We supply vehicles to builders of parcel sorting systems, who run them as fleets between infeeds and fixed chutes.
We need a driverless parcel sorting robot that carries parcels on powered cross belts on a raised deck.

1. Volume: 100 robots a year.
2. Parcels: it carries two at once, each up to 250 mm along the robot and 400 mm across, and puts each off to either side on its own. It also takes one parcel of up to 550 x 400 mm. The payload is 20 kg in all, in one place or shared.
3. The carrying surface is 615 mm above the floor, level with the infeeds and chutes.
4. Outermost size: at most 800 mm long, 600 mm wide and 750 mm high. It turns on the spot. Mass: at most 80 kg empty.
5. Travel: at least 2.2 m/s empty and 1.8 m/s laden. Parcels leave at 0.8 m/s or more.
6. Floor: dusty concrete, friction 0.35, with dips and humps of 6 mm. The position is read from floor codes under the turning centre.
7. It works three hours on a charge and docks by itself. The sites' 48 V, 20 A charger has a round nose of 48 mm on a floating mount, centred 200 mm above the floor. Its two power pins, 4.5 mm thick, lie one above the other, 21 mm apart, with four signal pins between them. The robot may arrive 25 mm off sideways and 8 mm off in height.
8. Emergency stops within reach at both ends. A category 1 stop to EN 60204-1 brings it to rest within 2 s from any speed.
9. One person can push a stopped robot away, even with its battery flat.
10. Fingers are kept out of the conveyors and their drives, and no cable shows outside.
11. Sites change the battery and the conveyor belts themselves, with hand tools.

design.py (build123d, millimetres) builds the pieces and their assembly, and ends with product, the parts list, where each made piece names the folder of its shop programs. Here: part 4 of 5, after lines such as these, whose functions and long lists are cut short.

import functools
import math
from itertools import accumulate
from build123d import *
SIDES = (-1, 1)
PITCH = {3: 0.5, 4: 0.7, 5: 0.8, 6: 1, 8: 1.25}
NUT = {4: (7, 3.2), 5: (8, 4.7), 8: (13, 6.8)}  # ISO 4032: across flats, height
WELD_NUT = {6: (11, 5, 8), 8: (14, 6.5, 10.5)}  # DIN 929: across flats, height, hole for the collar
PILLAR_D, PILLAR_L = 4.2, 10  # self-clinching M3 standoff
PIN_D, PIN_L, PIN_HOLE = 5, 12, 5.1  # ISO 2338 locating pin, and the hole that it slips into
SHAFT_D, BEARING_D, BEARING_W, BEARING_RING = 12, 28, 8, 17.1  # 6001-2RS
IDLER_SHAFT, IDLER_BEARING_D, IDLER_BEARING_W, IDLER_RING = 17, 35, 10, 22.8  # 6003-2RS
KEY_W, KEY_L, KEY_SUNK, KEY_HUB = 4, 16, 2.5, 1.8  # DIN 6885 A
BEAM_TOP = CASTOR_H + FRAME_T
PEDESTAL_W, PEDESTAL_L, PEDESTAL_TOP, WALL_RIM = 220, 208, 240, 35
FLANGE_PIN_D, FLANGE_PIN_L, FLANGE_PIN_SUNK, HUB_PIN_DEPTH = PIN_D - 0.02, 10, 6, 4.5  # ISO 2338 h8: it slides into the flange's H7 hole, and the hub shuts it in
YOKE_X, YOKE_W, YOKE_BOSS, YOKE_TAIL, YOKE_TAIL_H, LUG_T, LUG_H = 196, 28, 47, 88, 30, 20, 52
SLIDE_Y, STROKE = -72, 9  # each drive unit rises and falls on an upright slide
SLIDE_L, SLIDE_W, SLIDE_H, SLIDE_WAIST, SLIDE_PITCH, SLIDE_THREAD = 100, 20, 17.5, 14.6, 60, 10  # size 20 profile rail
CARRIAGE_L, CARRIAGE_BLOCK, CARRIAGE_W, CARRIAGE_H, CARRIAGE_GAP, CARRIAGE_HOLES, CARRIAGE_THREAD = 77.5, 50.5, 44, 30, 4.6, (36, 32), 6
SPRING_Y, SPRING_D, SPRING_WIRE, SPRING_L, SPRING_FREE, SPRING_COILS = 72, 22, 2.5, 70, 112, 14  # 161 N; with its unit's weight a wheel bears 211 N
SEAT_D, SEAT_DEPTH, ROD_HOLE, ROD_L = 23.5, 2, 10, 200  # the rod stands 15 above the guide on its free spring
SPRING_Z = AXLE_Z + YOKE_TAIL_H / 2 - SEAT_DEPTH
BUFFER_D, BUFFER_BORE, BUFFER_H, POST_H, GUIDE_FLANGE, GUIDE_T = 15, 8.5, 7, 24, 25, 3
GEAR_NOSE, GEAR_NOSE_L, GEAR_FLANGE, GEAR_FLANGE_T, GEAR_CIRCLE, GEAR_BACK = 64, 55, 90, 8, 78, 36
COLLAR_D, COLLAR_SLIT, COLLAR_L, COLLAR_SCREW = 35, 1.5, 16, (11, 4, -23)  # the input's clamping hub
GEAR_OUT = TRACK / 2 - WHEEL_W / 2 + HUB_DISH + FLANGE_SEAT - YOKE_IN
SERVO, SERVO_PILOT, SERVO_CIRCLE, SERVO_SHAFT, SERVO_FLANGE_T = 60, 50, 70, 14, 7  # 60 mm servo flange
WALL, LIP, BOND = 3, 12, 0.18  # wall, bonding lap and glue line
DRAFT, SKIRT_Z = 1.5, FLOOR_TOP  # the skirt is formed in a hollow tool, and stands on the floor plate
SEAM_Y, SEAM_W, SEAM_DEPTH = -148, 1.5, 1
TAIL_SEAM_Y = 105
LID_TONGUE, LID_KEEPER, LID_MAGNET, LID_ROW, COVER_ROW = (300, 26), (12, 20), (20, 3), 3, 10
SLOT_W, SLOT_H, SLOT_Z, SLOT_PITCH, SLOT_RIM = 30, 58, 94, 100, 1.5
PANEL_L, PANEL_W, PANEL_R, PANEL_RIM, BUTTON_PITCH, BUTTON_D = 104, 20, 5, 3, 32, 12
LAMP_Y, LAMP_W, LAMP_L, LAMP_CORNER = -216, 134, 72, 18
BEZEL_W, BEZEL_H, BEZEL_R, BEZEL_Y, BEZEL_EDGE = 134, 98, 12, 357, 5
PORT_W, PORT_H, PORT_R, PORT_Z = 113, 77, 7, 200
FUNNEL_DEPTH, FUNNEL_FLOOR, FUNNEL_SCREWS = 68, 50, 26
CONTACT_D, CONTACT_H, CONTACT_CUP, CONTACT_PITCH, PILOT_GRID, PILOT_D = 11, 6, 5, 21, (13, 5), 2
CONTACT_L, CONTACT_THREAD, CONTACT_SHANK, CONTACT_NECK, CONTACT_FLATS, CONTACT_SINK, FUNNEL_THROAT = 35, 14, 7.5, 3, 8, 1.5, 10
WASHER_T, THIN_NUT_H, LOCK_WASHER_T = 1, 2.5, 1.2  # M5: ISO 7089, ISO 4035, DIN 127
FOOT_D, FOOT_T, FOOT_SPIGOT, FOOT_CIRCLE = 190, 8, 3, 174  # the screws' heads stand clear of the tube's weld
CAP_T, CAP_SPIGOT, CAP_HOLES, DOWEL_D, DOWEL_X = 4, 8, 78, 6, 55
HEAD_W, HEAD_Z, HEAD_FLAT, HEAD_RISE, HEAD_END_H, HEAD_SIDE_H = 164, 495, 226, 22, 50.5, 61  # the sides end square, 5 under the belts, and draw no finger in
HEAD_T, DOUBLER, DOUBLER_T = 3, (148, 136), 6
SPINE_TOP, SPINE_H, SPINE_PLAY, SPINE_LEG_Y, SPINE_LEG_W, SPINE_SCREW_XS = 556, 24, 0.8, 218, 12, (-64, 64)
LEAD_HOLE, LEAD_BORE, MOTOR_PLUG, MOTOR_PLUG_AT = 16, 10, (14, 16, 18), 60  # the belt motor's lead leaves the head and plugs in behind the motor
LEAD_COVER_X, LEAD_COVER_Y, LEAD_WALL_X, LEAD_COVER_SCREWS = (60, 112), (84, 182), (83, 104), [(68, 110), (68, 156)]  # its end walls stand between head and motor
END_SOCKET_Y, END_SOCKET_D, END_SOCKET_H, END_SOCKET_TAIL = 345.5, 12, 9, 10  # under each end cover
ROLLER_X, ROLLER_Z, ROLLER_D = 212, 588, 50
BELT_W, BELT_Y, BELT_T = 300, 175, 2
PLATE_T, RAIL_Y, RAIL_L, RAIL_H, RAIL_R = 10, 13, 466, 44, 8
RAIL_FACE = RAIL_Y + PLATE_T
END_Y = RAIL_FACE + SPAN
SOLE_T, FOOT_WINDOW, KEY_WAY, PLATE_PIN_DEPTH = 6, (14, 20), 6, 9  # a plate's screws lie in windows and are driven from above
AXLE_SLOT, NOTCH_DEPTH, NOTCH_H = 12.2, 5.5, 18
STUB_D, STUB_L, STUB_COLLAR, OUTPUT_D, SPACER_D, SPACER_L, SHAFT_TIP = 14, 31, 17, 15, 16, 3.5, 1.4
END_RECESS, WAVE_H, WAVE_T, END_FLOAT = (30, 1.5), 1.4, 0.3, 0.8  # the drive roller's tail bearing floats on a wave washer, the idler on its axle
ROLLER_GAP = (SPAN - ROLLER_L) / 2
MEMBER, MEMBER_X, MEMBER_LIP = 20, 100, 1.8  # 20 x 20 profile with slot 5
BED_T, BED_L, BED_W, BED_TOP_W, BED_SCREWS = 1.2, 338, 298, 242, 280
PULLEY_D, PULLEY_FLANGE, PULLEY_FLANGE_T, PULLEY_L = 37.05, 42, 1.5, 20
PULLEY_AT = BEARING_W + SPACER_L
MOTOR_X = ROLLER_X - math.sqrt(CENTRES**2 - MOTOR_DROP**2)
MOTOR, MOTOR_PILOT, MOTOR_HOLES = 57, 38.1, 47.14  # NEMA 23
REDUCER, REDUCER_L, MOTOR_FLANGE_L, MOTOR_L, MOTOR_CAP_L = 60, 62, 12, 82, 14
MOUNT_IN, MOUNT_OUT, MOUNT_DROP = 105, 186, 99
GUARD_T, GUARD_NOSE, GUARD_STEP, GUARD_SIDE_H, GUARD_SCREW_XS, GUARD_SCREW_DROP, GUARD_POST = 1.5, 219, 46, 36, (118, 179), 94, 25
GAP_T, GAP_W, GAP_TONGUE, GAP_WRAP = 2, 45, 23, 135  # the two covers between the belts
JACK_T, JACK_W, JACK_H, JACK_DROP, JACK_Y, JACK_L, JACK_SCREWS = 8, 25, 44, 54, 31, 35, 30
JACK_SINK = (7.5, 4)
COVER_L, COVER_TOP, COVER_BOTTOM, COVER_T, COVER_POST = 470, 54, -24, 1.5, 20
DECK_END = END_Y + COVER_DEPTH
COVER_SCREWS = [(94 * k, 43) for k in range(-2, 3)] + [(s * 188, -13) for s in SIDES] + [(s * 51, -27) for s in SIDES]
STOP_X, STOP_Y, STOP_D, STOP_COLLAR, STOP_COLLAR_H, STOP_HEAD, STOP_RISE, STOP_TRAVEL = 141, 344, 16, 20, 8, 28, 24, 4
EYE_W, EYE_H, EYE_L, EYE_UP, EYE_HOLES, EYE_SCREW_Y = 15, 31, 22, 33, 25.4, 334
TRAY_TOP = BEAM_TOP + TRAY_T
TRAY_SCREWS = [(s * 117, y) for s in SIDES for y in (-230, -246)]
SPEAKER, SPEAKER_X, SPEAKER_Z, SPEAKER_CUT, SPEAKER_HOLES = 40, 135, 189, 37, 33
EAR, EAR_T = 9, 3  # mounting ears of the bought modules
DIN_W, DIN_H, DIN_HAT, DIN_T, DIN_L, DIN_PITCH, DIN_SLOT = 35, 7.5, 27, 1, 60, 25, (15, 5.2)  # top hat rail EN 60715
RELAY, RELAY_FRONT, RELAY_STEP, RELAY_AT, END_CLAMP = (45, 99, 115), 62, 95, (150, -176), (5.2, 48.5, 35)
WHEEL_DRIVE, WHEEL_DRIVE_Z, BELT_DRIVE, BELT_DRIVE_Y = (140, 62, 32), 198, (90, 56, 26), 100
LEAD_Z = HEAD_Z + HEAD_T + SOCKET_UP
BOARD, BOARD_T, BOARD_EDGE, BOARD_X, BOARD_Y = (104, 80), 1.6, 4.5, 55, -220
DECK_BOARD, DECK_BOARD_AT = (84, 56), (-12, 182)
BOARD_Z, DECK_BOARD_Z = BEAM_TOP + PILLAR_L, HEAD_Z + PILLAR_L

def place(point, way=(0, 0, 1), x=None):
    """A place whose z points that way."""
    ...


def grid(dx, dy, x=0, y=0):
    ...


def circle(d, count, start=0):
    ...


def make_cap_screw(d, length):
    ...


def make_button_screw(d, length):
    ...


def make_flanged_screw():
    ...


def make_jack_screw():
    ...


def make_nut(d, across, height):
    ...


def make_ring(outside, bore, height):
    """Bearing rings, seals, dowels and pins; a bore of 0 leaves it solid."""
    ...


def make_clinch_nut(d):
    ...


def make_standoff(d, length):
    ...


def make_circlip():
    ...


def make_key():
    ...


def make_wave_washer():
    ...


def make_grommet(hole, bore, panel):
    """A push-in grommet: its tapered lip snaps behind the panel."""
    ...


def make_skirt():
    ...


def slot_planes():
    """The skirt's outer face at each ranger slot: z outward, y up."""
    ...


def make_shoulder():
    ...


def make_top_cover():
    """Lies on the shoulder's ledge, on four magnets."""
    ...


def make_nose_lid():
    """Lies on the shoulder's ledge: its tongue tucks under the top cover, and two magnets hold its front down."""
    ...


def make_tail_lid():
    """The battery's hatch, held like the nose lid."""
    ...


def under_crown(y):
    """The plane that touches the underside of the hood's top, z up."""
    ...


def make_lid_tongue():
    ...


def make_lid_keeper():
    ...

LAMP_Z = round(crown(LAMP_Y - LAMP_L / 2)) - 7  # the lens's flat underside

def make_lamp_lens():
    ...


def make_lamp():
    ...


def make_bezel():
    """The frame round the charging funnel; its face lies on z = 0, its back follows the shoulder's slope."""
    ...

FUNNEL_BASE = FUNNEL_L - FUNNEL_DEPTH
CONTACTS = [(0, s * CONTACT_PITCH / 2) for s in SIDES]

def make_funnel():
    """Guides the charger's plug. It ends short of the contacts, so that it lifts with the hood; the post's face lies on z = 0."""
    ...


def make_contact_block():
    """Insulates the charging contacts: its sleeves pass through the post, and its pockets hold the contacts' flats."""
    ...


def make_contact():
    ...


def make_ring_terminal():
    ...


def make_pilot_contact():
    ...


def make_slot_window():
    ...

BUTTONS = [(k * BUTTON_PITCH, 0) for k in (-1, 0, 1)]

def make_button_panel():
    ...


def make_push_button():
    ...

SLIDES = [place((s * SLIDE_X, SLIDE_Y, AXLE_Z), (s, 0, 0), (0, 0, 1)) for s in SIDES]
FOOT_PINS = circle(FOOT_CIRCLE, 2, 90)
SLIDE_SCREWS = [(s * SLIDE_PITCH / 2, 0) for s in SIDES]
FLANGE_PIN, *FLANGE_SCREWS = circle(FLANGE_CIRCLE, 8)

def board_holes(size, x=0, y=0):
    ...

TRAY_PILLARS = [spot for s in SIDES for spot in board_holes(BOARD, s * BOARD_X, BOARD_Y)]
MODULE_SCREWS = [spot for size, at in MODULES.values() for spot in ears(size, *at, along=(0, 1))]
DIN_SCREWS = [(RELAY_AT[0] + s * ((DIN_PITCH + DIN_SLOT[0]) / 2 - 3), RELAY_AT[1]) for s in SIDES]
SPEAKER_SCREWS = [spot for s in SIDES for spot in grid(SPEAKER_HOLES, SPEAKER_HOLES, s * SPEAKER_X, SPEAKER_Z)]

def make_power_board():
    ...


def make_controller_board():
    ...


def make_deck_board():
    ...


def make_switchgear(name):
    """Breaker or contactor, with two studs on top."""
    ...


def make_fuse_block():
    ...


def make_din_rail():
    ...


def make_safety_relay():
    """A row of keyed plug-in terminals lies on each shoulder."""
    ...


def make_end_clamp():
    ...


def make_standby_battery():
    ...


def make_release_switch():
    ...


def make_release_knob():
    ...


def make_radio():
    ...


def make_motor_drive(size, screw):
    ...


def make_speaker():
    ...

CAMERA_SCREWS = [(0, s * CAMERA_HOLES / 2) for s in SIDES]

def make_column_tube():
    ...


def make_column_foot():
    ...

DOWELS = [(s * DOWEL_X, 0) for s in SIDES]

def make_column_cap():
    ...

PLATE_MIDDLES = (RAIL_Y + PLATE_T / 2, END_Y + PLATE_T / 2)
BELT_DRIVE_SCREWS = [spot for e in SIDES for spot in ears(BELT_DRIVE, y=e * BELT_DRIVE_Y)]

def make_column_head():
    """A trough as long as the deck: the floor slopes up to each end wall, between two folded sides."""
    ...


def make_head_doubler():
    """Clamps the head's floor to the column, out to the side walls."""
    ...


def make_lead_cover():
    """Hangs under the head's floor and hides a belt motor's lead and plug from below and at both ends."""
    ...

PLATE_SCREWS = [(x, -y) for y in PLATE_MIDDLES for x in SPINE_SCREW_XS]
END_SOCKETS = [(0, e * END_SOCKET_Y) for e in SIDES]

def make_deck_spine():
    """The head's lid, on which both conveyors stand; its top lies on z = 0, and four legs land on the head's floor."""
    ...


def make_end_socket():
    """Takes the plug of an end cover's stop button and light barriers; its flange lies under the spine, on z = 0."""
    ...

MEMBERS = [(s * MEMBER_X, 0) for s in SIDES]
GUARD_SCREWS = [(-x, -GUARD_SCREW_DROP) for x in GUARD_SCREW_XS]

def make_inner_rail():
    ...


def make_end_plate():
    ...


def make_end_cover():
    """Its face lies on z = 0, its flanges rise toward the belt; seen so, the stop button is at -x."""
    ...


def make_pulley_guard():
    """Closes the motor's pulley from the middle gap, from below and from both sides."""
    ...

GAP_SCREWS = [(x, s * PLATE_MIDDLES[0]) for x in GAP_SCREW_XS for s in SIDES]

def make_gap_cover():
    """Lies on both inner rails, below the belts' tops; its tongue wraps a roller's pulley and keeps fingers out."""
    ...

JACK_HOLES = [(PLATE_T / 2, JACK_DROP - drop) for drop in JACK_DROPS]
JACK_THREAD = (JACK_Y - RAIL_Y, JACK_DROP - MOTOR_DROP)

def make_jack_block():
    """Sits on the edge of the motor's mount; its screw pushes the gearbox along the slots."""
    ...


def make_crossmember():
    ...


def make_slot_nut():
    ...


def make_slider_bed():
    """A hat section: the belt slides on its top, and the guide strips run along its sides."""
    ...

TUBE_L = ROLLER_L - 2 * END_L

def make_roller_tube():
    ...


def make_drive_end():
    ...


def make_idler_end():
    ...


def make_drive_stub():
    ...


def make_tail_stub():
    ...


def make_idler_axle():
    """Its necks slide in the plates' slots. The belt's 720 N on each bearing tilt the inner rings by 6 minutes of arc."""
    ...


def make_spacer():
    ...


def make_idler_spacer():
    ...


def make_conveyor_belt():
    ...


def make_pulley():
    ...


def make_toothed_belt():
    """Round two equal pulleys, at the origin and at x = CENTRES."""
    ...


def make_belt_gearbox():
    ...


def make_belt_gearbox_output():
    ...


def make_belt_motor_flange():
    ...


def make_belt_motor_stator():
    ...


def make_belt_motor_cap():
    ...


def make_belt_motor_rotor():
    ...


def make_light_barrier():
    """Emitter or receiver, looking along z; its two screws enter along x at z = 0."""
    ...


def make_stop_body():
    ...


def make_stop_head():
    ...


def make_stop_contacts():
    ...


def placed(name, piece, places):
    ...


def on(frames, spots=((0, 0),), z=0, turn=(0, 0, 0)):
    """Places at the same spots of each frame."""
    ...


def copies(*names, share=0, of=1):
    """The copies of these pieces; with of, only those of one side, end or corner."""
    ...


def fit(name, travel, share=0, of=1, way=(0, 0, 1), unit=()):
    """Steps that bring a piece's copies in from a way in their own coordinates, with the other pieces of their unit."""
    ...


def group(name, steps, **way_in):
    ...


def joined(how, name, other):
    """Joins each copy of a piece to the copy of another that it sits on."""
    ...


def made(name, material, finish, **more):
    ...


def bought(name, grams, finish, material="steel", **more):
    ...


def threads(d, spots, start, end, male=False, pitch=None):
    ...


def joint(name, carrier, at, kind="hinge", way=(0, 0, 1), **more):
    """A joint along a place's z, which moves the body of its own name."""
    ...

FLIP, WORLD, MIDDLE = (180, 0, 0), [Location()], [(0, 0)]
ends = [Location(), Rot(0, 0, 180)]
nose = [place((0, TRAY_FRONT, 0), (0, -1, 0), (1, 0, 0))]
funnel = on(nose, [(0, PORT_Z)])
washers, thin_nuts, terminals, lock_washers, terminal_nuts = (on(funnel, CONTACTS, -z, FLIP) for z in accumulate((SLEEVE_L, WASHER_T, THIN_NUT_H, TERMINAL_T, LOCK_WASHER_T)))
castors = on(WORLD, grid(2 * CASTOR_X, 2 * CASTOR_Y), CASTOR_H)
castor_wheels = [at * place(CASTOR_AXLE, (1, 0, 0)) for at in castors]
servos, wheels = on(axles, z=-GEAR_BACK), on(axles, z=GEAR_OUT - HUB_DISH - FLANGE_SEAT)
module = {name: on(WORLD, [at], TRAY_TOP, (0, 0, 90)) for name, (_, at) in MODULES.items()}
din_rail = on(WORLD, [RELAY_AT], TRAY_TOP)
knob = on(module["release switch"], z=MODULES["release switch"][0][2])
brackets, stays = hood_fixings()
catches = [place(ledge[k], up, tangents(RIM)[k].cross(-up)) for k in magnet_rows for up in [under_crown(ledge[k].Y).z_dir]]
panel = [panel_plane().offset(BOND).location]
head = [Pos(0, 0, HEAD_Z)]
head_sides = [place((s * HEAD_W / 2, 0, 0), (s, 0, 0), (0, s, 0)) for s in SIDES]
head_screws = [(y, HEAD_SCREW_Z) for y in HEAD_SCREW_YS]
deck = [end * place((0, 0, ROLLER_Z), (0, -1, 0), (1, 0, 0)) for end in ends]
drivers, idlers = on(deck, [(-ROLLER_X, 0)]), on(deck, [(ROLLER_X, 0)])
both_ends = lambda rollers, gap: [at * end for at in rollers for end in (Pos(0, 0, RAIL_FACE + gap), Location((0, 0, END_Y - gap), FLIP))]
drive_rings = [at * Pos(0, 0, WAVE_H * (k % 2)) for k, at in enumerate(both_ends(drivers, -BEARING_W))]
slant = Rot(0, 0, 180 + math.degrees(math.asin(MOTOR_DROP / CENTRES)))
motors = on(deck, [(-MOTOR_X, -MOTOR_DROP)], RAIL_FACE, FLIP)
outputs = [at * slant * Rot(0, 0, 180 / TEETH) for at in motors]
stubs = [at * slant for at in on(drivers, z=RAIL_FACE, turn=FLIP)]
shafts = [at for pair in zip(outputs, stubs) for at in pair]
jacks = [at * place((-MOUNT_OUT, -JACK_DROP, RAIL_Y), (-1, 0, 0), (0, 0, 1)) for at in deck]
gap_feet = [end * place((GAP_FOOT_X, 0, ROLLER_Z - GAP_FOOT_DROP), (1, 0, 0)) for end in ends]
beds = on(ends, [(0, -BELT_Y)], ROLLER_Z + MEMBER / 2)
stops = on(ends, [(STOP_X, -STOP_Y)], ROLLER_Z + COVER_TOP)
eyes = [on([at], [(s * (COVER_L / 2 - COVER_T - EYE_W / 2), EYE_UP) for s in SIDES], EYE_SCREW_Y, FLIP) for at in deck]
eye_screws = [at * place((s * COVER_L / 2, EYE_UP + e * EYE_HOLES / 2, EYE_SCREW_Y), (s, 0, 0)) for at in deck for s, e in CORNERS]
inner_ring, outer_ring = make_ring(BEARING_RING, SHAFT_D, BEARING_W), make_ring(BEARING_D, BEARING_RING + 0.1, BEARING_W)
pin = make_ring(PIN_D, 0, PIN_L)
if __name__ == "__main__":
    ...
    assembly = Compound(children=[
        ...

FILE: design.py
        *placed("Tray nut", make_clinch_nut(4), on(WORLD, MODULE_SCREWS + DIN_SCREWS, BEAM_TOP, FLIP)),  # Tray nut
        *placed("Tray screw", make_button_screw(4, 8), on(WORLD, TRAY_SCREWS, TRAY_TOP)),  # Tray screw
        *placed("Tray pillar", make_ring(PILLAR_D, 3, PILLAR_L), on(WORLD, TRAY_PILLARS, BEAM_TOP)),  # Tray pillar
        *placed("Power board", make_power_board(), [Pos(-BOARD_X, BOARD_Y, BOARD_Z)]),  # Power board
        *placed("Controller board", make_controller_board(), [Pos(BOARD_X, BOARD_Y, BOARD_Z)]),  # Controller board
        *placed("Board screw", make_button_screw(3, 6), on(WORLD, TRAY_PILLARS, BOARD_Z + BOARD_T)),  # Board screw
        *placed("Breaker", make_switchgear("breaker"), module["breaker"]),  # Breaker
        *placed("Contactor", make_switchgear("contactor"), module["contactor"]),  # Contactor
        *placed("Fuse block", make_fuse_block(), module["fuse block"]),  # Fuse block
        *placed("Standby battery", make_standby_battery(), module["standby battery"]),  # Standby battery
        *placed("Release switch", make_release_switch(), module["release switch"]),  # Release switch
        *placed("Release knob", make_release_knob(), knob),  # Release knob
        *placed("DIN rail", make_din_rail(), din_rail),  # DIN rail
        *placed("DIN rail screw", make_flanged_screw(), on(WORLD, DIN_SCREWS, TRAY_TOP + DIN_T)),  # DIN rail screw
        *placed("Safety relay", make_safety_relay(), din_rail),  # Safety relay
        *placed("End clamp", make_end_clamp(), on(din_rail, [(s * (RELAY[0] + END_CLAMP[0]) / 2, 0) for s in SIDES])),  # End clamp
        *placed("Radio", make_radio(), module["radio"]),  # Radio
        *placed("Module screw", make_cap_screw(4, 8), on(WORLD, MODULE_SCREWS, TRAY_TOP + EAR_T)),  # Module screw
        *placed("Speaker", make_speaker(), on(nose, [(s * SPEAKER_X, SPEAKER_Z) for s in SIDES])),  # Speaker
        *placed("Speaker screw", make_button_screw(3, 6), on(nose, SPEAKER_SCREWS, 1)),  # Speaker screw
        *placed("Charging funnel", make_funnel(), funnel),  # Charging funnel
        *placed("Contact block", make_contact_block(), funnel),  # Contact block
        *placed("Charging contact", make_contact(), on(funnel, CONTACTS, FUNNEL_BASE)),  # Charging contact
        *placed("Contact washer", make_ring(10, 5.3, WASHER_T), washers),  # Contact washer
        *placed("Contact nut", make_nut(5, NUT[5][0], THIN_NUT_H), thin_nuts),  # Contact nut
        *placed("Ring terminal", make_ring_terminal(), terminals),  # Ring terminal
        *placed("Lock washer", make_ring(9.2, 5.1, LOCK_WASHER_T), lock_washers),  # Lock washer
        *placed("Terminal nut", make_nut(5, *NUT[5]), terminal_nuts),  # Terminal nut
        *placed("Pilot contact", make_pilot_contact(), on(funnel, grid(*PILOT_GRID), FUNNEL_BASE)),  # Pilot contact
        *placed("Socket screw", make_button_screw(3, 20), on(funnel, grid(FUNNEL_SCREWS, FUNNEL_SCREWS), FUNNEL_BASE)),  # Socket screw
        *placed("Skirt", make_skirt(), WORLD),  # Skirt
        *placed("Shoulder", make_shoulder(), WORLD),  # Shoulder
        *placed("Top cover", make_top_cover(), WORLD),  # Top cover
        *placed("Nose lid", make_nose_lid(), WORLD),  # Nose lid
        *placed("Tail lid", make_tail_lid(), WORLD),  # Tail lid
        *placed("Lid tongue", make_lid_tongue(), [under_crown(y).offset(-WALL - BOND).location for y in (SEAM_Y, TAIL_SEAM_Y)]),  # Lid tongue
        *placed("Lid keeper", make_lid_keeper(), on(catches, [(LID_KEEPER[0] / 2 + 1, 0)], -WALL)),  # Lid keeper
        *placed("Lid magnet", make_ring(LID_MAGNET[0], 0, LID_MAGNET[1]), on(catches, z=-WALL, turn=FLIP)),  # Lid magnet
        *placed("Bezel", make_bezel(), [place((0, -BEZEL_Y, PORT_Z), (0, -1, 0), (1, 0, 0))]),  # Bezel
        *placed("Lamp lens", make_lamp_lens(), WORLD),  # Lamp lens
        *placed("Lamp", make_lamp(), [Pos(0, LAMP_Y, LAMP_Z)]),  # Lamp
        *placed("Slot window", make_slot_window(), [plane.offset(-WALL - SLOT_RIM).location for plane in slot_planes()]),  # Slot window
        *placed("Button panel", make_button_panel(), panel),  # Button panel
        *placed("Push button", make_push_button(), on(panel, BUTTONS[1:])),  # Push button
        *placed("Button nut", make_nut(BUTTON_D, 14, 3), on(panel, BUTTONS[1:], -WALL, FLIP)),  # Button nut
        *placed("Power switch", make_push_button(), on(panel, BUTTONS[:1])),  # Power switch
        *placed("Switch nut", make_nut(BUTTON_D, 14, 3), on(panel, BUTTONS[:1], -WALL, FLIP)),  # Switch nut
        *placed("Hood screw", make_flanged_screw(), [at * place((WALL, 0, 0), (1, 0, 0)) for at in on(brackets, turn=(0, -DRAFT, 0)) + stays]),  # Hood screw
        *placed("Column foot", make_column_foot(), [Pos(0, 0, PEDESTAL_TOP)]),  # Column foot
        *placed("Column tube", make_column_tube(), [Pos(0, 0, PEDESTAL_TOP + FOOT_T)]),  # Column tube
        *placed("Column cap", make_column_cap(), on(head, turn=FLIP)),  # Column cap
        *placed("Foot pin", pin, on(WORLD, FOOT_PINS, PEDESTAL_TOP + FOOT_T, FLIP)),  # Foot pin
        *placed("Foot screw", make_cap_screw(8, 20), on(WORLD, circle(FOOT_CIRCLE, 6), PEDESTAL_TOP + FOOT_T)),  # Foot screw
        *placed("Head dowel", make_ring(DOWEL_D, 0, 20), on(head, DOWELS, -CAP_T - CAP_SPIGOT)),  # Head dowel
        *placed("Column head", make_column_head(), head),  # Column head
        *placed("Head doubler", make_head_doubler(), on(head, z=HEAD_T)),  # Head doubler
        *placed("Head screw", make_cap_screw(8, 25), on(head, grid(CAP_HOLES, CAP_HOLES), HEAD_T + DOUBLER_T)),  # Head screw
        *placed("Lead grommet", make_grommet(LEAD_HOLE, LEAD_BORE, HEAD_T), on(head_sides, [(BELT_DRIVE_Y, LEAD_Z)])),  # Lead grommet
        *placed("Lead cover nut", make_clinch_nut(4), on(ends, LEAD_COVER_SCREWS, HEAD_Z + HEAD_T)),  # Lead cover nut
        *placed("Lead cover", make_lead_cover(), on(ends, z=HEAD_Z - COVER_T)),  # Lead cover
        *placed("Lead cover screw", make_button_screw(4, 8), on(ends, LEAD_COVER_SCREWS, HEAD_Z - COVER_T, FLIP)),  # Lead cover screw
        *placed("Belt drive", make_motor_drive(BELT_DRIVE, 3), on(head, [(0, e * BELT_DRIVE_Y) for e in SIDES], HEAD_T)),  # Belt drive
        *placed("Belt drive screw", make_cap_screw(3, 6), on(head, BELT_DRIVE_SCREWS, HEAD_T + EAR_T)),  # Belt drive screw
        *placed("Head pillar", make_ring(PILLAR_D, 3, PILLAR_L), on(head, board_holes(DECK_BOARD, *DECK_BOARD_AT))),  # Head pillar
        *placed("Deck board", make_deck_board(), [Pos(*DECK_BOARD_AT, DECK_BOARD_Z)]),  # Deck board
        *placed("Deck board screw", make_button_screw(3, 6), on(WORLD, board_holes(DECK_BOARD, *DECK_BOARD_AT), DECK_BOARD_Z + BOARD_T)),  # Deck board screw
        *placed("Deck spine", make_deck_spine(), [Pos(0, 0, SPINE_TOP)]),  # Deck spine
        *placed("Spine nut", make_clinch_nut(4), on(head_sides, head_screws, -2 * HEAD_T - SPINE_PLAY / 2, FLIP)),  # Spine nut
        *placed("Spine screw", make_button_screw(4, 10), on(head_sides, head_screws)),  # Spine screw
        *placed("End socket", make_end_socket(), on(WORLD, END_SOCKETS, SPINE_TOP - HEAD_T)),  # End socket
        *placed("End socket nut", make_nut(END_SOCKET_D, 14, 3), on(WORLD, END_SOCKETS, SPINE_TOP)),  # End socket nut
        *placed("Plate nut", make_clinch_nut(5), on(ends, PLATE_SCREWS, SPINE_TOP - HEAD_T, FLIP)),  # Plate nut
        *placed("Plate pin", pin, on(ends, [(0, -y) for y in PLATE_MIDDLES], SPINE_TOP + PLATE_PIN_DEPTH - 1, FLIP)),  # Plate pin
        *placed("Plate screw", make_cap_screw(5, 12), on(ends, PLATE_SCREWS, SPINE_TOP + SOLE_T)),  # Plate screw
        *placed("Inner rail", make_inner_rail(), on(deck, z=RAIL_Y)),  # Inner rail
        *placed("End plate", make_end_plate(), on(deck, z=END_Y)),  # End plate
        *placed("Crossmember", make_crossmember(), on(deck, MEMBERS, RAIL_FACE)),  # Crossmember
        *placed("Inner member screw", make_cap_screw(5, 20), on(deck, MEMBERS, RAIL_Y, FLIP)),  # Inner member screw
        *placed("Outer member screw", make_cap_screw(5, 20), on(deck, MEMBERS, END_Y + PLATE_T)),  # Outer member screw
        *placed("Slider bed", make_slider_bed(), beds),  # Slider bed
        *placed("Slot nut", make_slot_nut(), on(beds, grid(2 * MEMBER_X, BED_SCREWS), -MEMBER_LIP)),  # Slot nut
        *placed("Bed screw", make_button_screw(4, 6), on(beds, grid(2 * MEMBER_X, BED_SCREWS), BED_T)),  # Bed screw
        *placed("Drive tube", make_roller_tube(), on(drivers, z=BELT_Y - TUBE_L / 2)),  # Drive tube
        *placed("Drive end", make_drive_end(), both_ends(drivers, ROLLER_GAP)),  # Drive end
        *placed("Drive stub", make_drive_stub(), stubs),  # Drive stub
        *placed("Tail stub", make_tail_stub(), on(drivers, z=END_Y - WAVE_H)),  # Tail stub
        *placed("Drive inner ring", inner_ring, drive_rings),  # Drive inner ring
        *placed("Drive outer ring", outer_ring, drive_rings),  # Drive outer ring
        *placed("Wave washer", make_wave_washer(), on(drivers, z=END_Y + BEARING_W - WAVE_H)),  # Wave washer
        *placed("Idler tube", make_roller_tube(), on(idlers, z=BELT_Y - TUBE_L / 2)),  # Idler tube
        *placed("Idler end", make_idler_end(), both_ends(idlers, ROLLER_GAP)),  # Idler end
        *placed("Idler axle", make_idler_axle(), on(idlers, z=RAIL_Y)),  # Idler axle
        *placed("Idler inner ring", make_ring(IDLER_RING, IDLER_SHAFT, IDLER_BEARING_W), both_ends(idlers, SPACER_L + END_FLOAT / 2)),  # Idler inner ring
        *placed("Idler outer ring", make_ring(IDLER_BEARING_D, IDLER_RING + 0.1, IDLER_BEARING_W), both_ends(idlers, SPACER_L + END_FLOAT / 2)),  # Idler outer ring
        *placed("Idler spacer", make_idler_spacer(), both_ends(idlers, 0)),  # Idler spacer
        *placed("Tension screw", make_cap_screw(5, 25), [at * place((RAIL_L / 2 - NOTCH_DEPTH, 0, y), (1, 0, 0)) for at in deck for y in PLATE_MIDDLES]),  # Tension screw
        *placed("Conveyor belt", make_conveyor_belt(), on(deck, z=BELT_Y)),  # Conveyor belt
        *placed("Belt gearbox", make_belt_gearbox(), motors),  # Belt gearbox
        *placed("Belt gearbox output", make_belt_gearbox_output(), outputs),  # Belt gearbox output
        *placed("Belt motor flange", make_belt_motor_flange(), on(motors, z=-REDUCER_L)),  # Belt motor flange
        *placed("Belt motor stator", make_belt_motor_stator(), on(motors, z=-REDUCER_L - MOTOR_FLANGE_L)),  # Belt motor stator
        *placed("Belt motor rotor", make_belt_motor_rotor(), on(motors, z=-REDUCER_L - MOTOR_FLANGE_L)),  # Belt motor rotor
        *placed("Belt motor cap", make_belt_motor_cap(), on(motors, z=-REDUCER_L - MOTOR_FLANGE_L - MOTOR_L)),  # Belt motor cap
        *placed("Flange screw", make_cap_screw(4, 20), on(motors, grid(MOTOR_HOLES, MOTOR_HOLES), -REDUCER_L - MOTOR_FLANGE_L, FLIP)),  # Flange screw
        *placed("Motor screw", make_cap_screw(5, 20), on(motors, grid(MOTOR_HOLES, MOTOR_HOLES), PLATE_T)),  # Motor screw
        *placed("Pulley spacer", make_spacer(), on(stubs, z=BEARING_W)),  # Pulley spacer
        *placed("Key", make_key(), [at * place((SHAFT_D / 2 - KEY_SUNK, 0, PULLEY_AT + PULLEY_L / 2), (1, 0, 0), (0, 0, 1)) for at in shafts]),  # Key
        *placed("Pulley", make_pulley(), on(shafts, z=PULLEY_AT)),  # Pulley
        *placed("Pulley circlip", make_circlip(), on(shafts, z=PULLEY_AT + PULLEY_L)),  # Pulley circlip
        *placed("Toothed belt", make_toothed_belt(), [at * slant * Pos(0, 0, PULLEY_AT + PULLEY_L / 2) for at in motors]),  # Toothed belt
        *placed("Jack block", make_jack_block(), jacks),  # Jack block
        *placed("Jack block screw", make_cap_screw(4, 12), on(jacks, JACK_HOLES, JACK_T - JACK_SINK[1])),  # Jack block screw

        *placed("Jack screw", make_jack_screw(), on(jacks, [JACK_THREAD], MOTOR_X + REDUCER / 2 + JACK_L - MOUNT_OUT)),  # Jack screw
        *placed("Jack nut", make_nut(4, *NUT[4]), on(jacks, [JACK_THREAD], JACK_T)),  # Jack nut
        *placed("Guard standoff", make_standoff(3, GUARD_POST), on(deck, GUARD_SCREWS, RAIL_Y, FLIP)),  # Guard standoff
        *placed("Pulley guard", make_pulley_guard(), on(deck, z=RAIL_Y - GUARD_POST - GUARD_T)),  # Pulley guard
        *placed("Guard screw", make_button_screw(3, 6), on(deck, GUARD_SCREWS, RAIL_Y - GUARD_POST - GUARD_T, FLIP)),  # Guard screw
        *placed("Gap cover", make_gap_cover(), on(ends, z=ROLLER_Z)),  # Gap cover
        *placed("Gap screw", make_button_screw(3, 6), on(ends, GAP_SCREWS, ROLLER_Z + RAIL_H / 2 + GAP_T)),  # Gap screw
        *placed("Guard nut", make_clinch_nut(3), on(gap_feet[::-1], z=-GUARD_T, turn=FLIP)),  # Guard nut
        *placed("Tongue screw", make_button_screw(3, 6), on(gap_feet, z=GAP_T)),  # Tongue screw
        *placed("Cover standoff", make_standoff(4, COVER_POST), on(deck, COVER_SCREWS, END_Y + PLATE_T)),  # Cover standoff
        *placed("End cover", make_end_cover(), on(deck, z=DECK_END, turn=(0, 180, 0))),  # End cover
        *placed("Cover screw", make_button_screw(4, 8), on(deck, COVER_SCREWS, DECK_END)),  # Cover screw
        *placed("Beam emitter", make_light_barrier(), eyes[0]),  # Beam emitter
        *placed("Beam receiver", make_light_barrier(), eyes[1]),  # Beam receiver
        *placed("Beam screw", make_button_screw(3, 8), eye_screws),  # Beam screw
        *placed("Stop body", make_stop_body(), stops),  # Stop body
        *placed("Stop head", make_stop_head(), stops),  # Stop head
        *placed("Stop nut", make_ring(STOP_COLLAR, STOP_D, 4), on(stops, z=-COVER_T, turn=FLIP)),  # Stop nut
        *placed("Stop contacts", make_stop_contacts(), stops),  # Stop contacts
    ])

    STEEL, SHEET, ALLOY = "mild steel S235", "aluminium 5052-H32", "aluminium 6061-T6"
    FRAME, BLACK, COLUMN = "#55585c paint", "#1c1c1f paint", "#202029 paint"
    CASTOR = "twin-wheel swivel castor, plate 60 x 60, 50 mm antistatic polyurethane, 80 kg"
    SLIDE = f"profile rail and carriage 20, standard, {SLIDE_L} long, 17.8 kN, rail tapped M6 from below"
    END_SOCKET = "circular connector M8 A, 8 pins, panel, rear mount, 30 V, 1.5 A"
    GEARBOX = "planetary wheel gearbox 64, 10:1, 40 N m, flange output on two ball races"
    SERVO_MOTOR = "brushless servo motor 60, 48 V 400 W, 1.27 N m, with 24 V holding brake and 2500-line encoder"
    GEARMOTOR = "brushless motor 57, 48 V 180 W, Hall sensors, with planetary gearbox 8:1"
    STOP = "emergency stop button 16 mm, 28 mm head, twist release, 2 NC"
    PUSH = "stainless push button for a 12 mm hole, 1 NO, 36 V 2 A"  # buttons and switch are drawn in one with their plungers
    LATCHING = "stainless latching push switch for a 12 mm hole, 1 NO, 36 V 2 A"
    CAM_SWITCH = "rotary cam switch 16 A, 2 positions 1-2, 3-pole changeover, base mounting, plate 48 x 48"
    # The tension screws carry a nylon locking patch (DIN 267-28); the screws of castors, drive units,
    # column and conveyors go in with medium thread locker. All are listed plain
    STANDARD = {
        "ISO7380 M3x6": ["Ranger screw", "Board screw", "Speaker screw", "Deck board screw", "Guard screw"], "ISO7380 M3x8": ["Beam screw"],
        "ISO7380 M4x6": ["Bed screw"], "ISO7380 M4x8": ["Camera screw", "Bracket screw", "Rail screw", "Tray screw"], "ISO7380 M4x10": ["Spine screw"],
        "ISO7380 M5x16": ["Wheel screw"], "ISO7380 M6x8": ["Strap screw"], "ISO7380 M6x12": ["Castor screw"], "ISO7380 M8x20": ["Post screw"],
        "ISO4762 M3x6": ["Belt drive screw"], "ISO4762 M4x8": ["Wheel drive screw", "Resistor screw", "Module screw"], "ISO4762 M4x12": ["Jack block screw", "Clamping screw"],
        "ISO4762 M4x20": ["Flange screw"], "ISO4762 M5x12": ["Plate screw"], "ISO4762 M5x16": ["Servo screw", "Gearbox screw"],
        "ISO4762 M5x20": ["Inner member screw", "Outer member screw", "Motor screw"], "ISO4762 M5x25": ["Tension screw", "Yoke screw"],
        "ISO4762 M6x30": ["Slide screw"], "ISO4762 M8x20": ["Foot screw"], "ISO4762 M8x25": ["Head screw"],
        "ISO4032 M4": ["Jack nut"], "ISO4032 M5": ["Terminal nut"], "ISO4035 M5": ["Contact nut"], "ISO7089 M5": ["Contact washer"], "ISO4035 M8": ["Jam nut"], "ISO7040 M8": ["Preload nut"],
        f"ROD M8x{ROD_L}": ["Spring rod"], "ISO2338 6x20": ["Head dowel"], f"ISO2338 {PIN_D}x{PIN_L}": ["Post pin", "Foot pin", "Plate pin"], f"ISO2338 {PIN_D}x{FLANGE_PIN_L}": ["Wheel pin"],
        "MAGNET {}x{}".format(*LID_MAGNET): ["Lid magnet"], "CLINCH M3": ["Guard nut"], "CLINCH M4": ["Spine nut", "Tray nut", "Lead cover nut"], "CLINCH M5": ["Plate nut"], "STANDOFF M3x10": ["Tray pillar", "Head pillar"],
        "BEARING 6001": ["Drive inner ring", "Drive outer ring"], "BEARING 6003": ["Idler inner ring", "Idler outer ring"],
    }
    BLACKENED = {"Cover screw": "ISO7380 M4x8", "Lead cover screw": "ISO7380 M4x8", "Gap screw": "ISO7380 M3x6", "Tongue screw": "ISO7380 M3x6", "Socket screw": "ISO7380 M3x20", "Jack screw": f"ISO4017 M4x{JACK_L}"}
    eye_threads = [{"male": False, "d": 3, "pitch": 0.5, "from": [-EYE_W / 2, s * EYE_HOLES / 2, 0], "to": [EYE_W / 2, s * EYE_HOLES / 2, 0]} for s in SIDES]
    standoff = lambda d, length, grams: bought(f"blackened steel spacing bolt M{d}, {length} long, with a stud of {2 * d}", grams, "blackened steel", threads=threads(d, MIDDLE, 0, -2 * d, male=True) + threads(d, MIDDLE, length, length - 2 * d))

    pieces = {
        **made("Floor plate", STEEL, FRAME),
        **made("Castor beam", STEEL, FRAME),
        **made("Pedestal", STEEL, FRAME),
        **made("Pedestal wall", STEEL, FRAME),
        **made("Hood bracket", STEEL, "zinc steel"),
        **made("Hood stay", STEEL, "zinc steel"),
        **made("Socket post", STEEL, FRAME),
        **made("Prop lug", STEEL, FRAME),
        **made("Hood prop", SHEET, "aluminium"),
        **made("Battery tray", "steel DC01", FRAME),
        **made("Battery strap", "steel DC01", "zinc steel"),
        **made("Battery pad", "foam", "black rubber"),
        **made("Camera bracket", STEEL, "zinc steel"),
        **made("Ranger rail", SHEET, "aluminium"),
        **made("Electronics tray", SHEET, "aluminium"),
        **made("Slide post", ALLOY, "aluminium"),
        **made("Drive yoke", ALLOY, "aluminium"),
        **made("Wheel spring", "spring steel", "blackened steel"),
        **made("Spring guide", ALLOY, "aluminium"),
        **made("Droop buffer", "rubber NR", "black rubber", folder="buffer"),
        **made("Bump buffer", "rubber NR", "black rubber", folder="buffer"),
        **made("Wheel hub", ALLOY, "aluminium"),
        **made("Tread", "rubber", "#8a4a26 rubber"),
        **made("Power board", "FR4", "green plastic"),
        **made("Controller board", "FR4", "green plastic"),
        **made("Deck board", "FR4", "green plastic"),
        **made("Charging funnel", "PA12", "#151515 plastic"),
        **made("Contact block", "PA12", "#151515 plastic"),
        **made("Charging contact", "brass C360", "nickel", threads=threads(5, MIDDLE, CONTACT_THREAD - CONTACT_L, -CONTACT_L, male=True)),
        **made("Skirt", "ABS", "#0a68bd paint"),
        **made("Shoulder", "ABS", "#58ad4b paint"),
        **made("Top cover", "ABS", "#4a4d5c paint"),
        **made("Nose lid", "ABS", "#4a4d5c paint"),
        **made("Tail lid", "ABS", "#4a4d5c paint"),
        **made("Lid tongue", "ABS", "black plastic"),
        **made("Lid keeper", STEEL, "zinc steel"),
        **made("Bezel", "PA12", "#58ad4b paint"),
        **made("Lamp lens", "resin", "#2f86d6 plastic"),
        **made("Slot window", "acrylic", "#120d0e plastic"),  # passes infrared
        **made("Button panel", "PA12", "#151515 plastic"),
        **made("Column foot", ALLOY, COLUMN),
        **made("Column tube", ALLOY, COLUMN),
        **made("Column cap", ALLOY, COLUMN),
        **made("Column head", SHEET, COLUMN),
        **made("Head doubler", ALLOY, "aluminium"),
        **made("Deck spine", SHEET, BLACK),
        **made("Inner rail", ALLOY, BLACK),
        **made("End plate", ALLOY, BLACK),
        **made("Jack block", ALLOY, BLACK),
        **made("End cover", SHEET, BLACK),
        **made("Pulley guard", SHEET, BLACK),
        **made("Gap cover", SHEET, BLACK),
        **made("Lead cover", SHEET, BLACK),
        **made("Crossmember", "aluminium 6063-T6", "aluminium"),
        **made("Slider bed", "stainless steel 304", "stainless steel"),
        **made("Drive tube", ALLOY, "aluminium", folder="roller_tube"),
        **made("Idler tube", ALLOY, "aluminium", folder="roller_tube"),
        **made("Drive end", ALLOY, "aluminium"),
        **made("Idler end", ALLOY, "aluminium"),
        **made("Drive stub", "steel C45", "blackened steel"),
        **made("Tail stub", "steel C45", "blackened steel"),
        **made("Idler axle", "steel C45", "blackened steel"),
        **made("Idler spacer", "stainless steel 303", "stainless steel"),
        **made("Pulley spacer", "stainless steel 303", "stainless steel", folder="spacer"),
        **{name: {"bought": size, "finish": "zinc steel"} for size, names in STANDARD.items() for name in names},
        **{name: {"bought": size, "finish": "blackened steel"} for name, size in BLACKENED.items()},
        **dict.fromkeys(("Hood screw", "Floor screw", "Stay screw", "DIN rail screw"), bought("flanged button head socket screw M4 x 8, ISO 7380-2", 1.4, "zinc steel", threads=threads(4, MIDDLE, 0, -8, male=True))),
        "Weld nut": bought("hexagon weld nut DIN 929 M8", 5, FRAME, STEEL, threads=threads(8, MIDDLE, 0, WELD_NUT[8][1])),
        "Castor nut": bought("hexagon weld nut DIN 929 M6", 3, FRAME, STEEL, threads=threads(6, MIDDLE, 0, WELD_NUT[6][1])),
        "Droop post": bought("hexagon coupling nut DIN 6334 M8 x 24, unplated", 19, FRAME, STEEL, threads=threads(8, MIDDLE, 0, POST_H)),
        "Thumb screw": bought("knurled thumb screw M4 x 8, with collar, head 16 x 9.5", 8.4, "stainless steel", "stainless steel 303", threads=threads(4, MIDDLE, 0, -8, male=True)),
        "Wave washer": bought("wave spring washer for bearing 6001, 27.6 x 23 x 0.3, 40 N", 0.43, "bright steel", "spring steel", flexible=True),
        "Lock washer": bought("spring lock washer M5, DIN 127 B, 5.1 x 9.2 x 1.2", 0.4, "zinc steel"),
        "Ring terminal": bought("bare ring terminal 6 mm2, M5", 2.2, "tin", "copper, tinned"),
        "Pulley circlip": bought("shaft circlip DIN 471 12 x 1, groove 11.5 x 1.1", 0.5, "blackened steel", "spring steel", flexible=True),
        "Key": bought("parallel key DIN6885 A 4 x 4 x 16, steel C45", 1.9, "bright steel", "steel C45"),
        "Slide rail": bought(SLIDE, 221, "ground steel", "bearing steel", threads=threads(6, SLIDE_SCREWS, 0, SLIDE_THREAD)),
        "Slide carriage": bought(SLIDE, 300, "ground steel", "bearing steel", threads=threads(5, grid(*CARRIAGE_HOLES), CARRIAGE_H, CARRIAGE_H - CARRIAGE_THREAD)),
        "Slot nut": bought("T-slot nut, slot 5, M4, slide-in, steel", 2.4, "zinc steel", threads=threads(4, MIDDLE, 0.8, -3.7)),
        "Guard standoff": standoff(3, GUARD_POST, 5.1),
        "Cover standoff": standoff(4, COVER_POST, 6.7),
        "Pedestal grommet": bought("rubber grommet for a 30 mm hole, 30 x 24, 4 mm panel", 3, "black rubber", "rubber", flexible=True),
        "Lead grommet": bought(f"rubber grommet for a {LEAD_HOLE} mm hole, {LEAD_HOLE} x {LEAD_BORE}, {HEAD_T} mm panel", 1.4, "black rubber", "rubber", flexible=True),
        "Castor plate": bought(CASTOR, 130, "zinc steel"),
        "Castor fork": bought(CASTOR, 120, "blackened steel"),
        "Castor wheel": bought(CASTOR, 110, "#5a1a1e plastic", "polyurethane"),
        "Gearbox housing": bought(GEARBOX, 800, "aluminium", threads=threads(5, circle(SERVO_CIRCLE, 4, 45), -GEAR_BACK, 12 - GEAR_BACK)),
        "Gearbox bearing": bought(GEARBOX, 33, "bright steel"),
        "Gearbox seal": bought(GEARBOX, 8, "black plastic"),
        "Gearbox carrier": bought(GEARBOX, 600, "bright steel", threads=threads(5, FLANGE_SCREWS, GEAR_OUT, GEAR_OUT - 11)),
        "Gearbox sun": bought(GEARBOX, 120, "bright steel", threads=[{"male": False, "d": 4, "pitch": PITCH[4], **{end: [COLLAR_SCREW[0], y, COLLAR_SCREW[2]] for end, y in (("from", -COLLAR_SLIT / 2), ("to", -12))}}]),
        "Servo stator": bought(SERVO_MOTOR, 850, BLACK, "aluminium"),
        "Servo rotor": bought(SERVO_MOTOR, 400, "bright steel"),
        "Servo brake": bought(SERVO_MOTOR, 380, "dark grey paint"),
        "Servo encoder": bought(SERVO_MOTOR, 90, "black plastic", "aluminium"),
        "Battery": bought("lithium iron phosphate battery 48 V 20 Ah with protection board (BMS), fuse, thermistor, on-off input and reverse-blocked charge port", 9000, "#27476e plastic", "ABS"),
        "Floor camera": bought("floor code camera with ring light 24 V 4 W, RS-485", 170, "dark grey paint", "aluminium", threads=threads(4, CAMERA_SCREWS, 0, -7)),
        "Ranger": bought("infrared range sensor 5 V 0.3 W, RS-485 with switchable terminator", 6, "black plastic", "ABS"),
        "Wheel drive": bought("two-channel servo drive 48 V, 2 x 12 A, 35 A peak, CANopen with terminator, safe torque off, quick stop, brake chopper, brake outputs on a supply of their own", 450, "dark grey paint", "aluminium"),
        "Belt drive": bought("brushless driver 48 V 5 A, 10 A peak, CANopen, fused, with a wired enable input that brakes the motor when it drops", 170, "dark grey paint", "aluminium"),
        "Breaker": bought("DC circuit breaker and isolator switch 80 V 40 A", 90, "black plastic", "PA6"),
        "Contactor": bought("DC contactor 80 A with mirror contact, 24 V coil", 180, "#d8d4c8 plastic", "PA6"),
        "Fuse block": bought("fuse block with negative bar and 80 V blade fuses of 3 A, 5 A and 15 A", 60, "black plastic", "PA6"),
        "Brake resistor": bought("aluminium-housed brake resistor 4.7 ohm 50 W", 50, "aluminium", "aluminium"),
        "End socket": bought(END_SOCKET, 8, "nickel", "brass", threads=threads(END_SOCKET_D, MIDDLE, 0, END_SOCKET_H, male=True, pitch=1)),
        "End socket nut": bought(END_SOCKET, 1.4, "nickel", "brass", threads=threads(END_SOCKET_D, MIDDLE, 0, 3, pitch=1)),
        "Safety relay": bought("two-channel safety relay 24 V for a 35 mm rail, {} x {} x {}, 3 instant and 3 delayed contacts, manual reset".format(*RELAY), 350, "#e8c020 plastic", "PA6"),
        "DIN rail": bought(f"slotted top hat rail EN 60715, {DIN_W} x {DIN_H}, {DIN_L} long", 24, "zinc steel"),
        "End clamp": bought("snap-on end clamp for a 35 mm rail", 6, "grey plastic", "PA6"),
        "Standby battery": bought("NiMH standby battery 24 V 0.7 Ah with its own trickle charger and fuse", 300, "dark grey plastic", "ABS"),
        "Release switch": bought(CAM_SWITCH, 110, "black plastic", "PA6"),
        "Release knob": bought(CAM_SWITCH, 9, "#c81e32 plastic", "ABS"),
        "Radio": bought("serial Wi-Fi client module 5 V 2 W with aerial", 70, "dark grey paint", "aluminium"),
        "Speaker": bought("warning loudspeaker, 40 mm square frame, 8 ohm 3 W", 44, "black plastic"),
        "Pilot contact": bought("pilot contact pin 2 x 24 with collar, gold plated", 0.6, "brass", "brass"),
        "Lamp": bought("potted LED module, blue, 24 V 1 W, self-adhesive", 15, "white plastic", "PC"),
        **{name: bought(unit, 5.8, "stainless steel", "stainless steel 304", threads=threads(BUTTON_D, MIDDLE, 0, -12, male=True, pitch=0.75)) for name, unit in (("Push button", PUSH), ("Power switch", LATCHING))},
        **{name: bought(unit, 1.1, "nickel", "brass", threads=threads(BUTTON_D, MIDDLE, 0, 3, pitch=0.75)) for name, unit in (("Button nut", PUSH), ("Switch nut", LATCHING))},
        "Conveyor belt": bought("endless PVC conveyor belt 300 x 1002 x 2 with two guide strips 6 x 4", 750, "#5c9a6c rubber", "rubber", flexible=True),  # stretched 0.3%; PVC on polyester cloth
        "Toothed belt": bought("timing belt round-tooth 5 mm, 15 wide, endless, 315 long, 63 teeth", 18, "black rubber", "rubber", flexible=True),
        "Pulley": bought("hubless timing pulley HTD 5M, 24 teeth, 15 mm belt, bore 12, keyway", 48, BLACK, "aluminium 6061"),
        "Belt gearbox": bought(GEARMOTOR, 620, BLACK, threads=threads(5, grid(MOTOR_HOLES, MOTOR_HOLES), 0, -12) + threads(4, grid(MOTOR_HOLES, MOTOR_HOLES), -REDUCER_L, 10 - REDUCER_L)),
        "Belt gearbox output": bought(GEARMOTOR, 230, "bright steel"),
        "Belt motor flange": bought(GEARMOTOR, 80, "aluminium", "aluminium"),
        "Belt motor stator": bought(GEARMOTOR, 720, BLACK),
        "Belt motor rotor": bought(GEARMOTOR, 280, "bright steel"),
        "Belt motor cap": bought(GEARMOTOR, 70, "#4a4a4c paint", "aluminium"),
        "Beam emitter": bought("through-beam light barrier, emitter, red light, 24 V", 12, "#7a1622 plastic", "PBT", threads=eye_threads),
        "Beam receiver": bought("through-beam light barrier, receiver, 24 V", 12, "#7a1622 plastic", "PBT", threads=eye_threads),
        "Stop body": bought(STOP, 5, "#f0b428 plastic", "PA6", threads=threads(STOP_D, MIDDLE, -0.5, -9.5, male=True, pitch=1)),
        "Stop head": bought(STOP, 6, "#c81e32 plastic", "PA6"),
        "Stop nut": bought(STOP, 1.5, "grey plastic", "PA6", threads=threads(STOP_D, MIDDLE, 0, 4, pitch=1)),
        "Stop contacts": bought(STOP, 5, "grey plastic", "PA6"),
    }

    # Chassis: MIG stitch welds. Column: TIG, 3 mm fillets all round. Hood: methacrylate adhesive, on primer where it meets PA12.
    # Pressed pins, dowels (m6) and clinch parts have their interference as sold, and are drawn at the size of their holes
    joins = [
        *(join for name in ("Castor beam", "Pedestal", "Pedestal wall", "Battery tray", "Droop post") for join in joined("weld", name, "Floor plate")),
        *joined("weld", "Weld nut", "Pedestal"), *joined("weld", "Castor nut", "Castor beam"), *joined("weld", "Pedestal wall", "Pedestal"),
        ["Socket post-1", "Castor beam-1", "weld"], *joined("weld", "Prop lug", "Castor beam"),
        *joined("weld", "Column foot", "Column tube"), *joined("weld", "Column cap", "Column tube"),
        *joined("glue", "Shoulder", "Skirt"), *joined("glue", "Bezel", "Shoulder"), *joined("glue", "Button panel", "Shoulder"),
        *joined("glue", "Lamp lens", "Nose lid"), *joined("glue", "Lamp", "Lamp lens"), *joined("glue", "Slot window", "Skirt"), *joined("glue", "Charging funnel", "Bezel"),
        *([tongue, lid, "glue"] for tongue, lid in zip(copies("Lid tongue"), copies("Nose lid", "Tail lid"))),
        *([keeper, top, "glue"] for k, top in enumerate(copies("Nose lid", "Top cover", "Top cover", "Tail lid")) for keeper in copies("Lid keeper", share=k, of=4)),
        *joined("snap", "Safety relay", "DIN rail"), *joined("snap", "End clamp", "DIN rail"), *joined("press", "Guard nut", "Pulley guard"),
        *joined("glue", "Lid magnet", "Shoulder"), *joined("magnet", "Lid keeper", "Lid magnet"),
        *joined("glue", "Battery pad", "Battery strap"), *joined("glue", "Droop buffer", "Droop post"), *joined("glue", "Bump buffer", "Spring guide"),
        *joined("overmould", "Tread", "Wheel hub"), *joined("clamp", "Gearbox sun", "Servo rotor"),
        *joined("press", "Gearbox bearing", "Gearbox housing"), *joined("press", "Gearbox seal", "Gearbox housing"),
        *joined("press", "Post pin", "Floor plate"), *joined("press", "Foot pin", "Column foot"),
        *joined("press", "Head dowel", "Column cap"), *joined("glue", "Pilot contact", "Contact block"),
        *joined("press", "Tray pillar", "Electronics tray"), *joined("press", "Tray nut", "Electronics tray"),
        *joined("press", "Head pillar", "Column head"), *joined("press", "Lead cover nut", "Column head"), *joined("press", "Spine nut", "Deck spine"), *joined("press", "Plate nut", "Deck spine"),
        *joined("press", "Drive end", "Drive tube"), *joined("press", "Idler end", "Idler tube"), *joined("press", "Idler outer ring", "Idler end"),
    ]
    bodies, joints, couples, drives, stop_pairs, springs = {"frame": copies("Floor plate")}, [], [], [], [], []
    drive_steps, conveyor_steps, cover_steps = [], [], []
    bodies["brake release"] = copies("Release knob")
    joints.append(joint("brake release", "frame", knob[0], range=[0, 90]))

    for k, (s, side) in enumerate(zip(SIDES, ("left", "right"))):
        own = functools.partial(copies, share=k, of=2)
        put = functools.partial(fit, share=k, of=2)
        slide, wheel, rotor = f"{side} suspension", f"{side} wheel", f"{side} rotor"
        bodies[slide] = own("Drive yoke", "Slide carriage", "Yoke screw", "Gearbox housing", "Gearbox bearing", "Gearbox seal", "Gearbox screw", "Servo stator", "Servo brake", "Servo encoder", "Servo screw")
        bodies[wheel] = own("Wheel hub", "Tread", "Wheel screw", "Wheel pin", "Gearbox carrier")
        bodies[rotor] = own("Servo rotor", "Gearbox sun", "Clamping screw")
        joints.append(joint(slide, "frame", SLIDES[k] * Pos(0, 0, SLIDE_H), "slide", way=(1, 0, 0), range=[-STROKE, STROKE]))
        joints += [joint(wheel, slide, wheels[k], way=(0, 0, s)), joint(rotor, slide, servos[k], way=(0, 0, s))]
        couples.append({"follows": rotor, "drive": wheel, "ratio": 10, "between": own("Gearbox sun", "Gearbox carrier"), "unit": True})
        drives.append({"joint": wheel, "by": own("Servo stator", "Servo rotor"), "rated": 12, "peak": 36, "speed": 1800, "brake": True})
        stop_pairs += [{"joint": slide, "at": -STROKE, "between": own("Drive yoke", "Droop buffer")}, {"joint": slide, "at": STROKE, "between": own("Drive yoke", "Bump buffer")}]
        springs.append({"copy": own("Wheel spring")[0], "from": [slide, [s * YOKE_X, SPRING_Y, SPRING_Z]], "to": ["frame", [s * YOKE_X, SPRING_Y, SPRING_Z + SPRING_L]]})
        drive_steps += [
            *put("Droop buffer", 10), *put("Post pin", 15),
            *group(f"{side} post", [*put("Slide post", 0), *put("Slide rail", 15, unit=["Slide carriage"]), *put("Slide screw", 35)], path=[[0, 0, 20], [s * 150, 0, 0]]), *put("Post screw", 20),
            *group(f"{side} drive", [
                *put("Drive yoke", 0),
                *put("Gearbox housing", 70, way=(0, 0, -1), unit=("Gearbox bearing", "Gearbox seal", "Gearbox carrier", "Gearbox sun")), *put("Gearbox screw", 50),
                *put("Servo stator", 40, way=(0, 0, -1), unit=("Servo rotor", "Servo brake", "Servo encoder")), *put("Servo screw", 140), *put("Clamping screw", 45),
            ], path=[[s * 250, 0, 0]]), *put("Yoke screw", 30),
            *put("Spring rod", 120), *put("Jam nut", 10), *put("Wheel spring", 130), *group(f"{side} guide", [*put("Spring guide", 0), *put("Bump buffer", 10)], path=[[0, 0, 120]]), *put("Preload nut", 55),
            *put("Wheel pin", 15), *group(wheel, [*put("Wheel hub", 0), {"put": own("Tread"), "in_place": "poured"}], path=[[s * 50, 0, 0]]), *put("Wheel screw", 20),
        ]

    for k, name in enumerate(("front left", "front right", "rear left", "rear right")):
        bodies[f"{name} swivel"], bodies[f"{name} castor"] = copies("Castor fork", share=k, of=4), copies("Castor wheel", share=k, of=4)
        joints += [joint(f"{name} swivel", "frame", castors[k]), joint(f"{name} castor", f"{name} swivel", castor_wheels[k])]
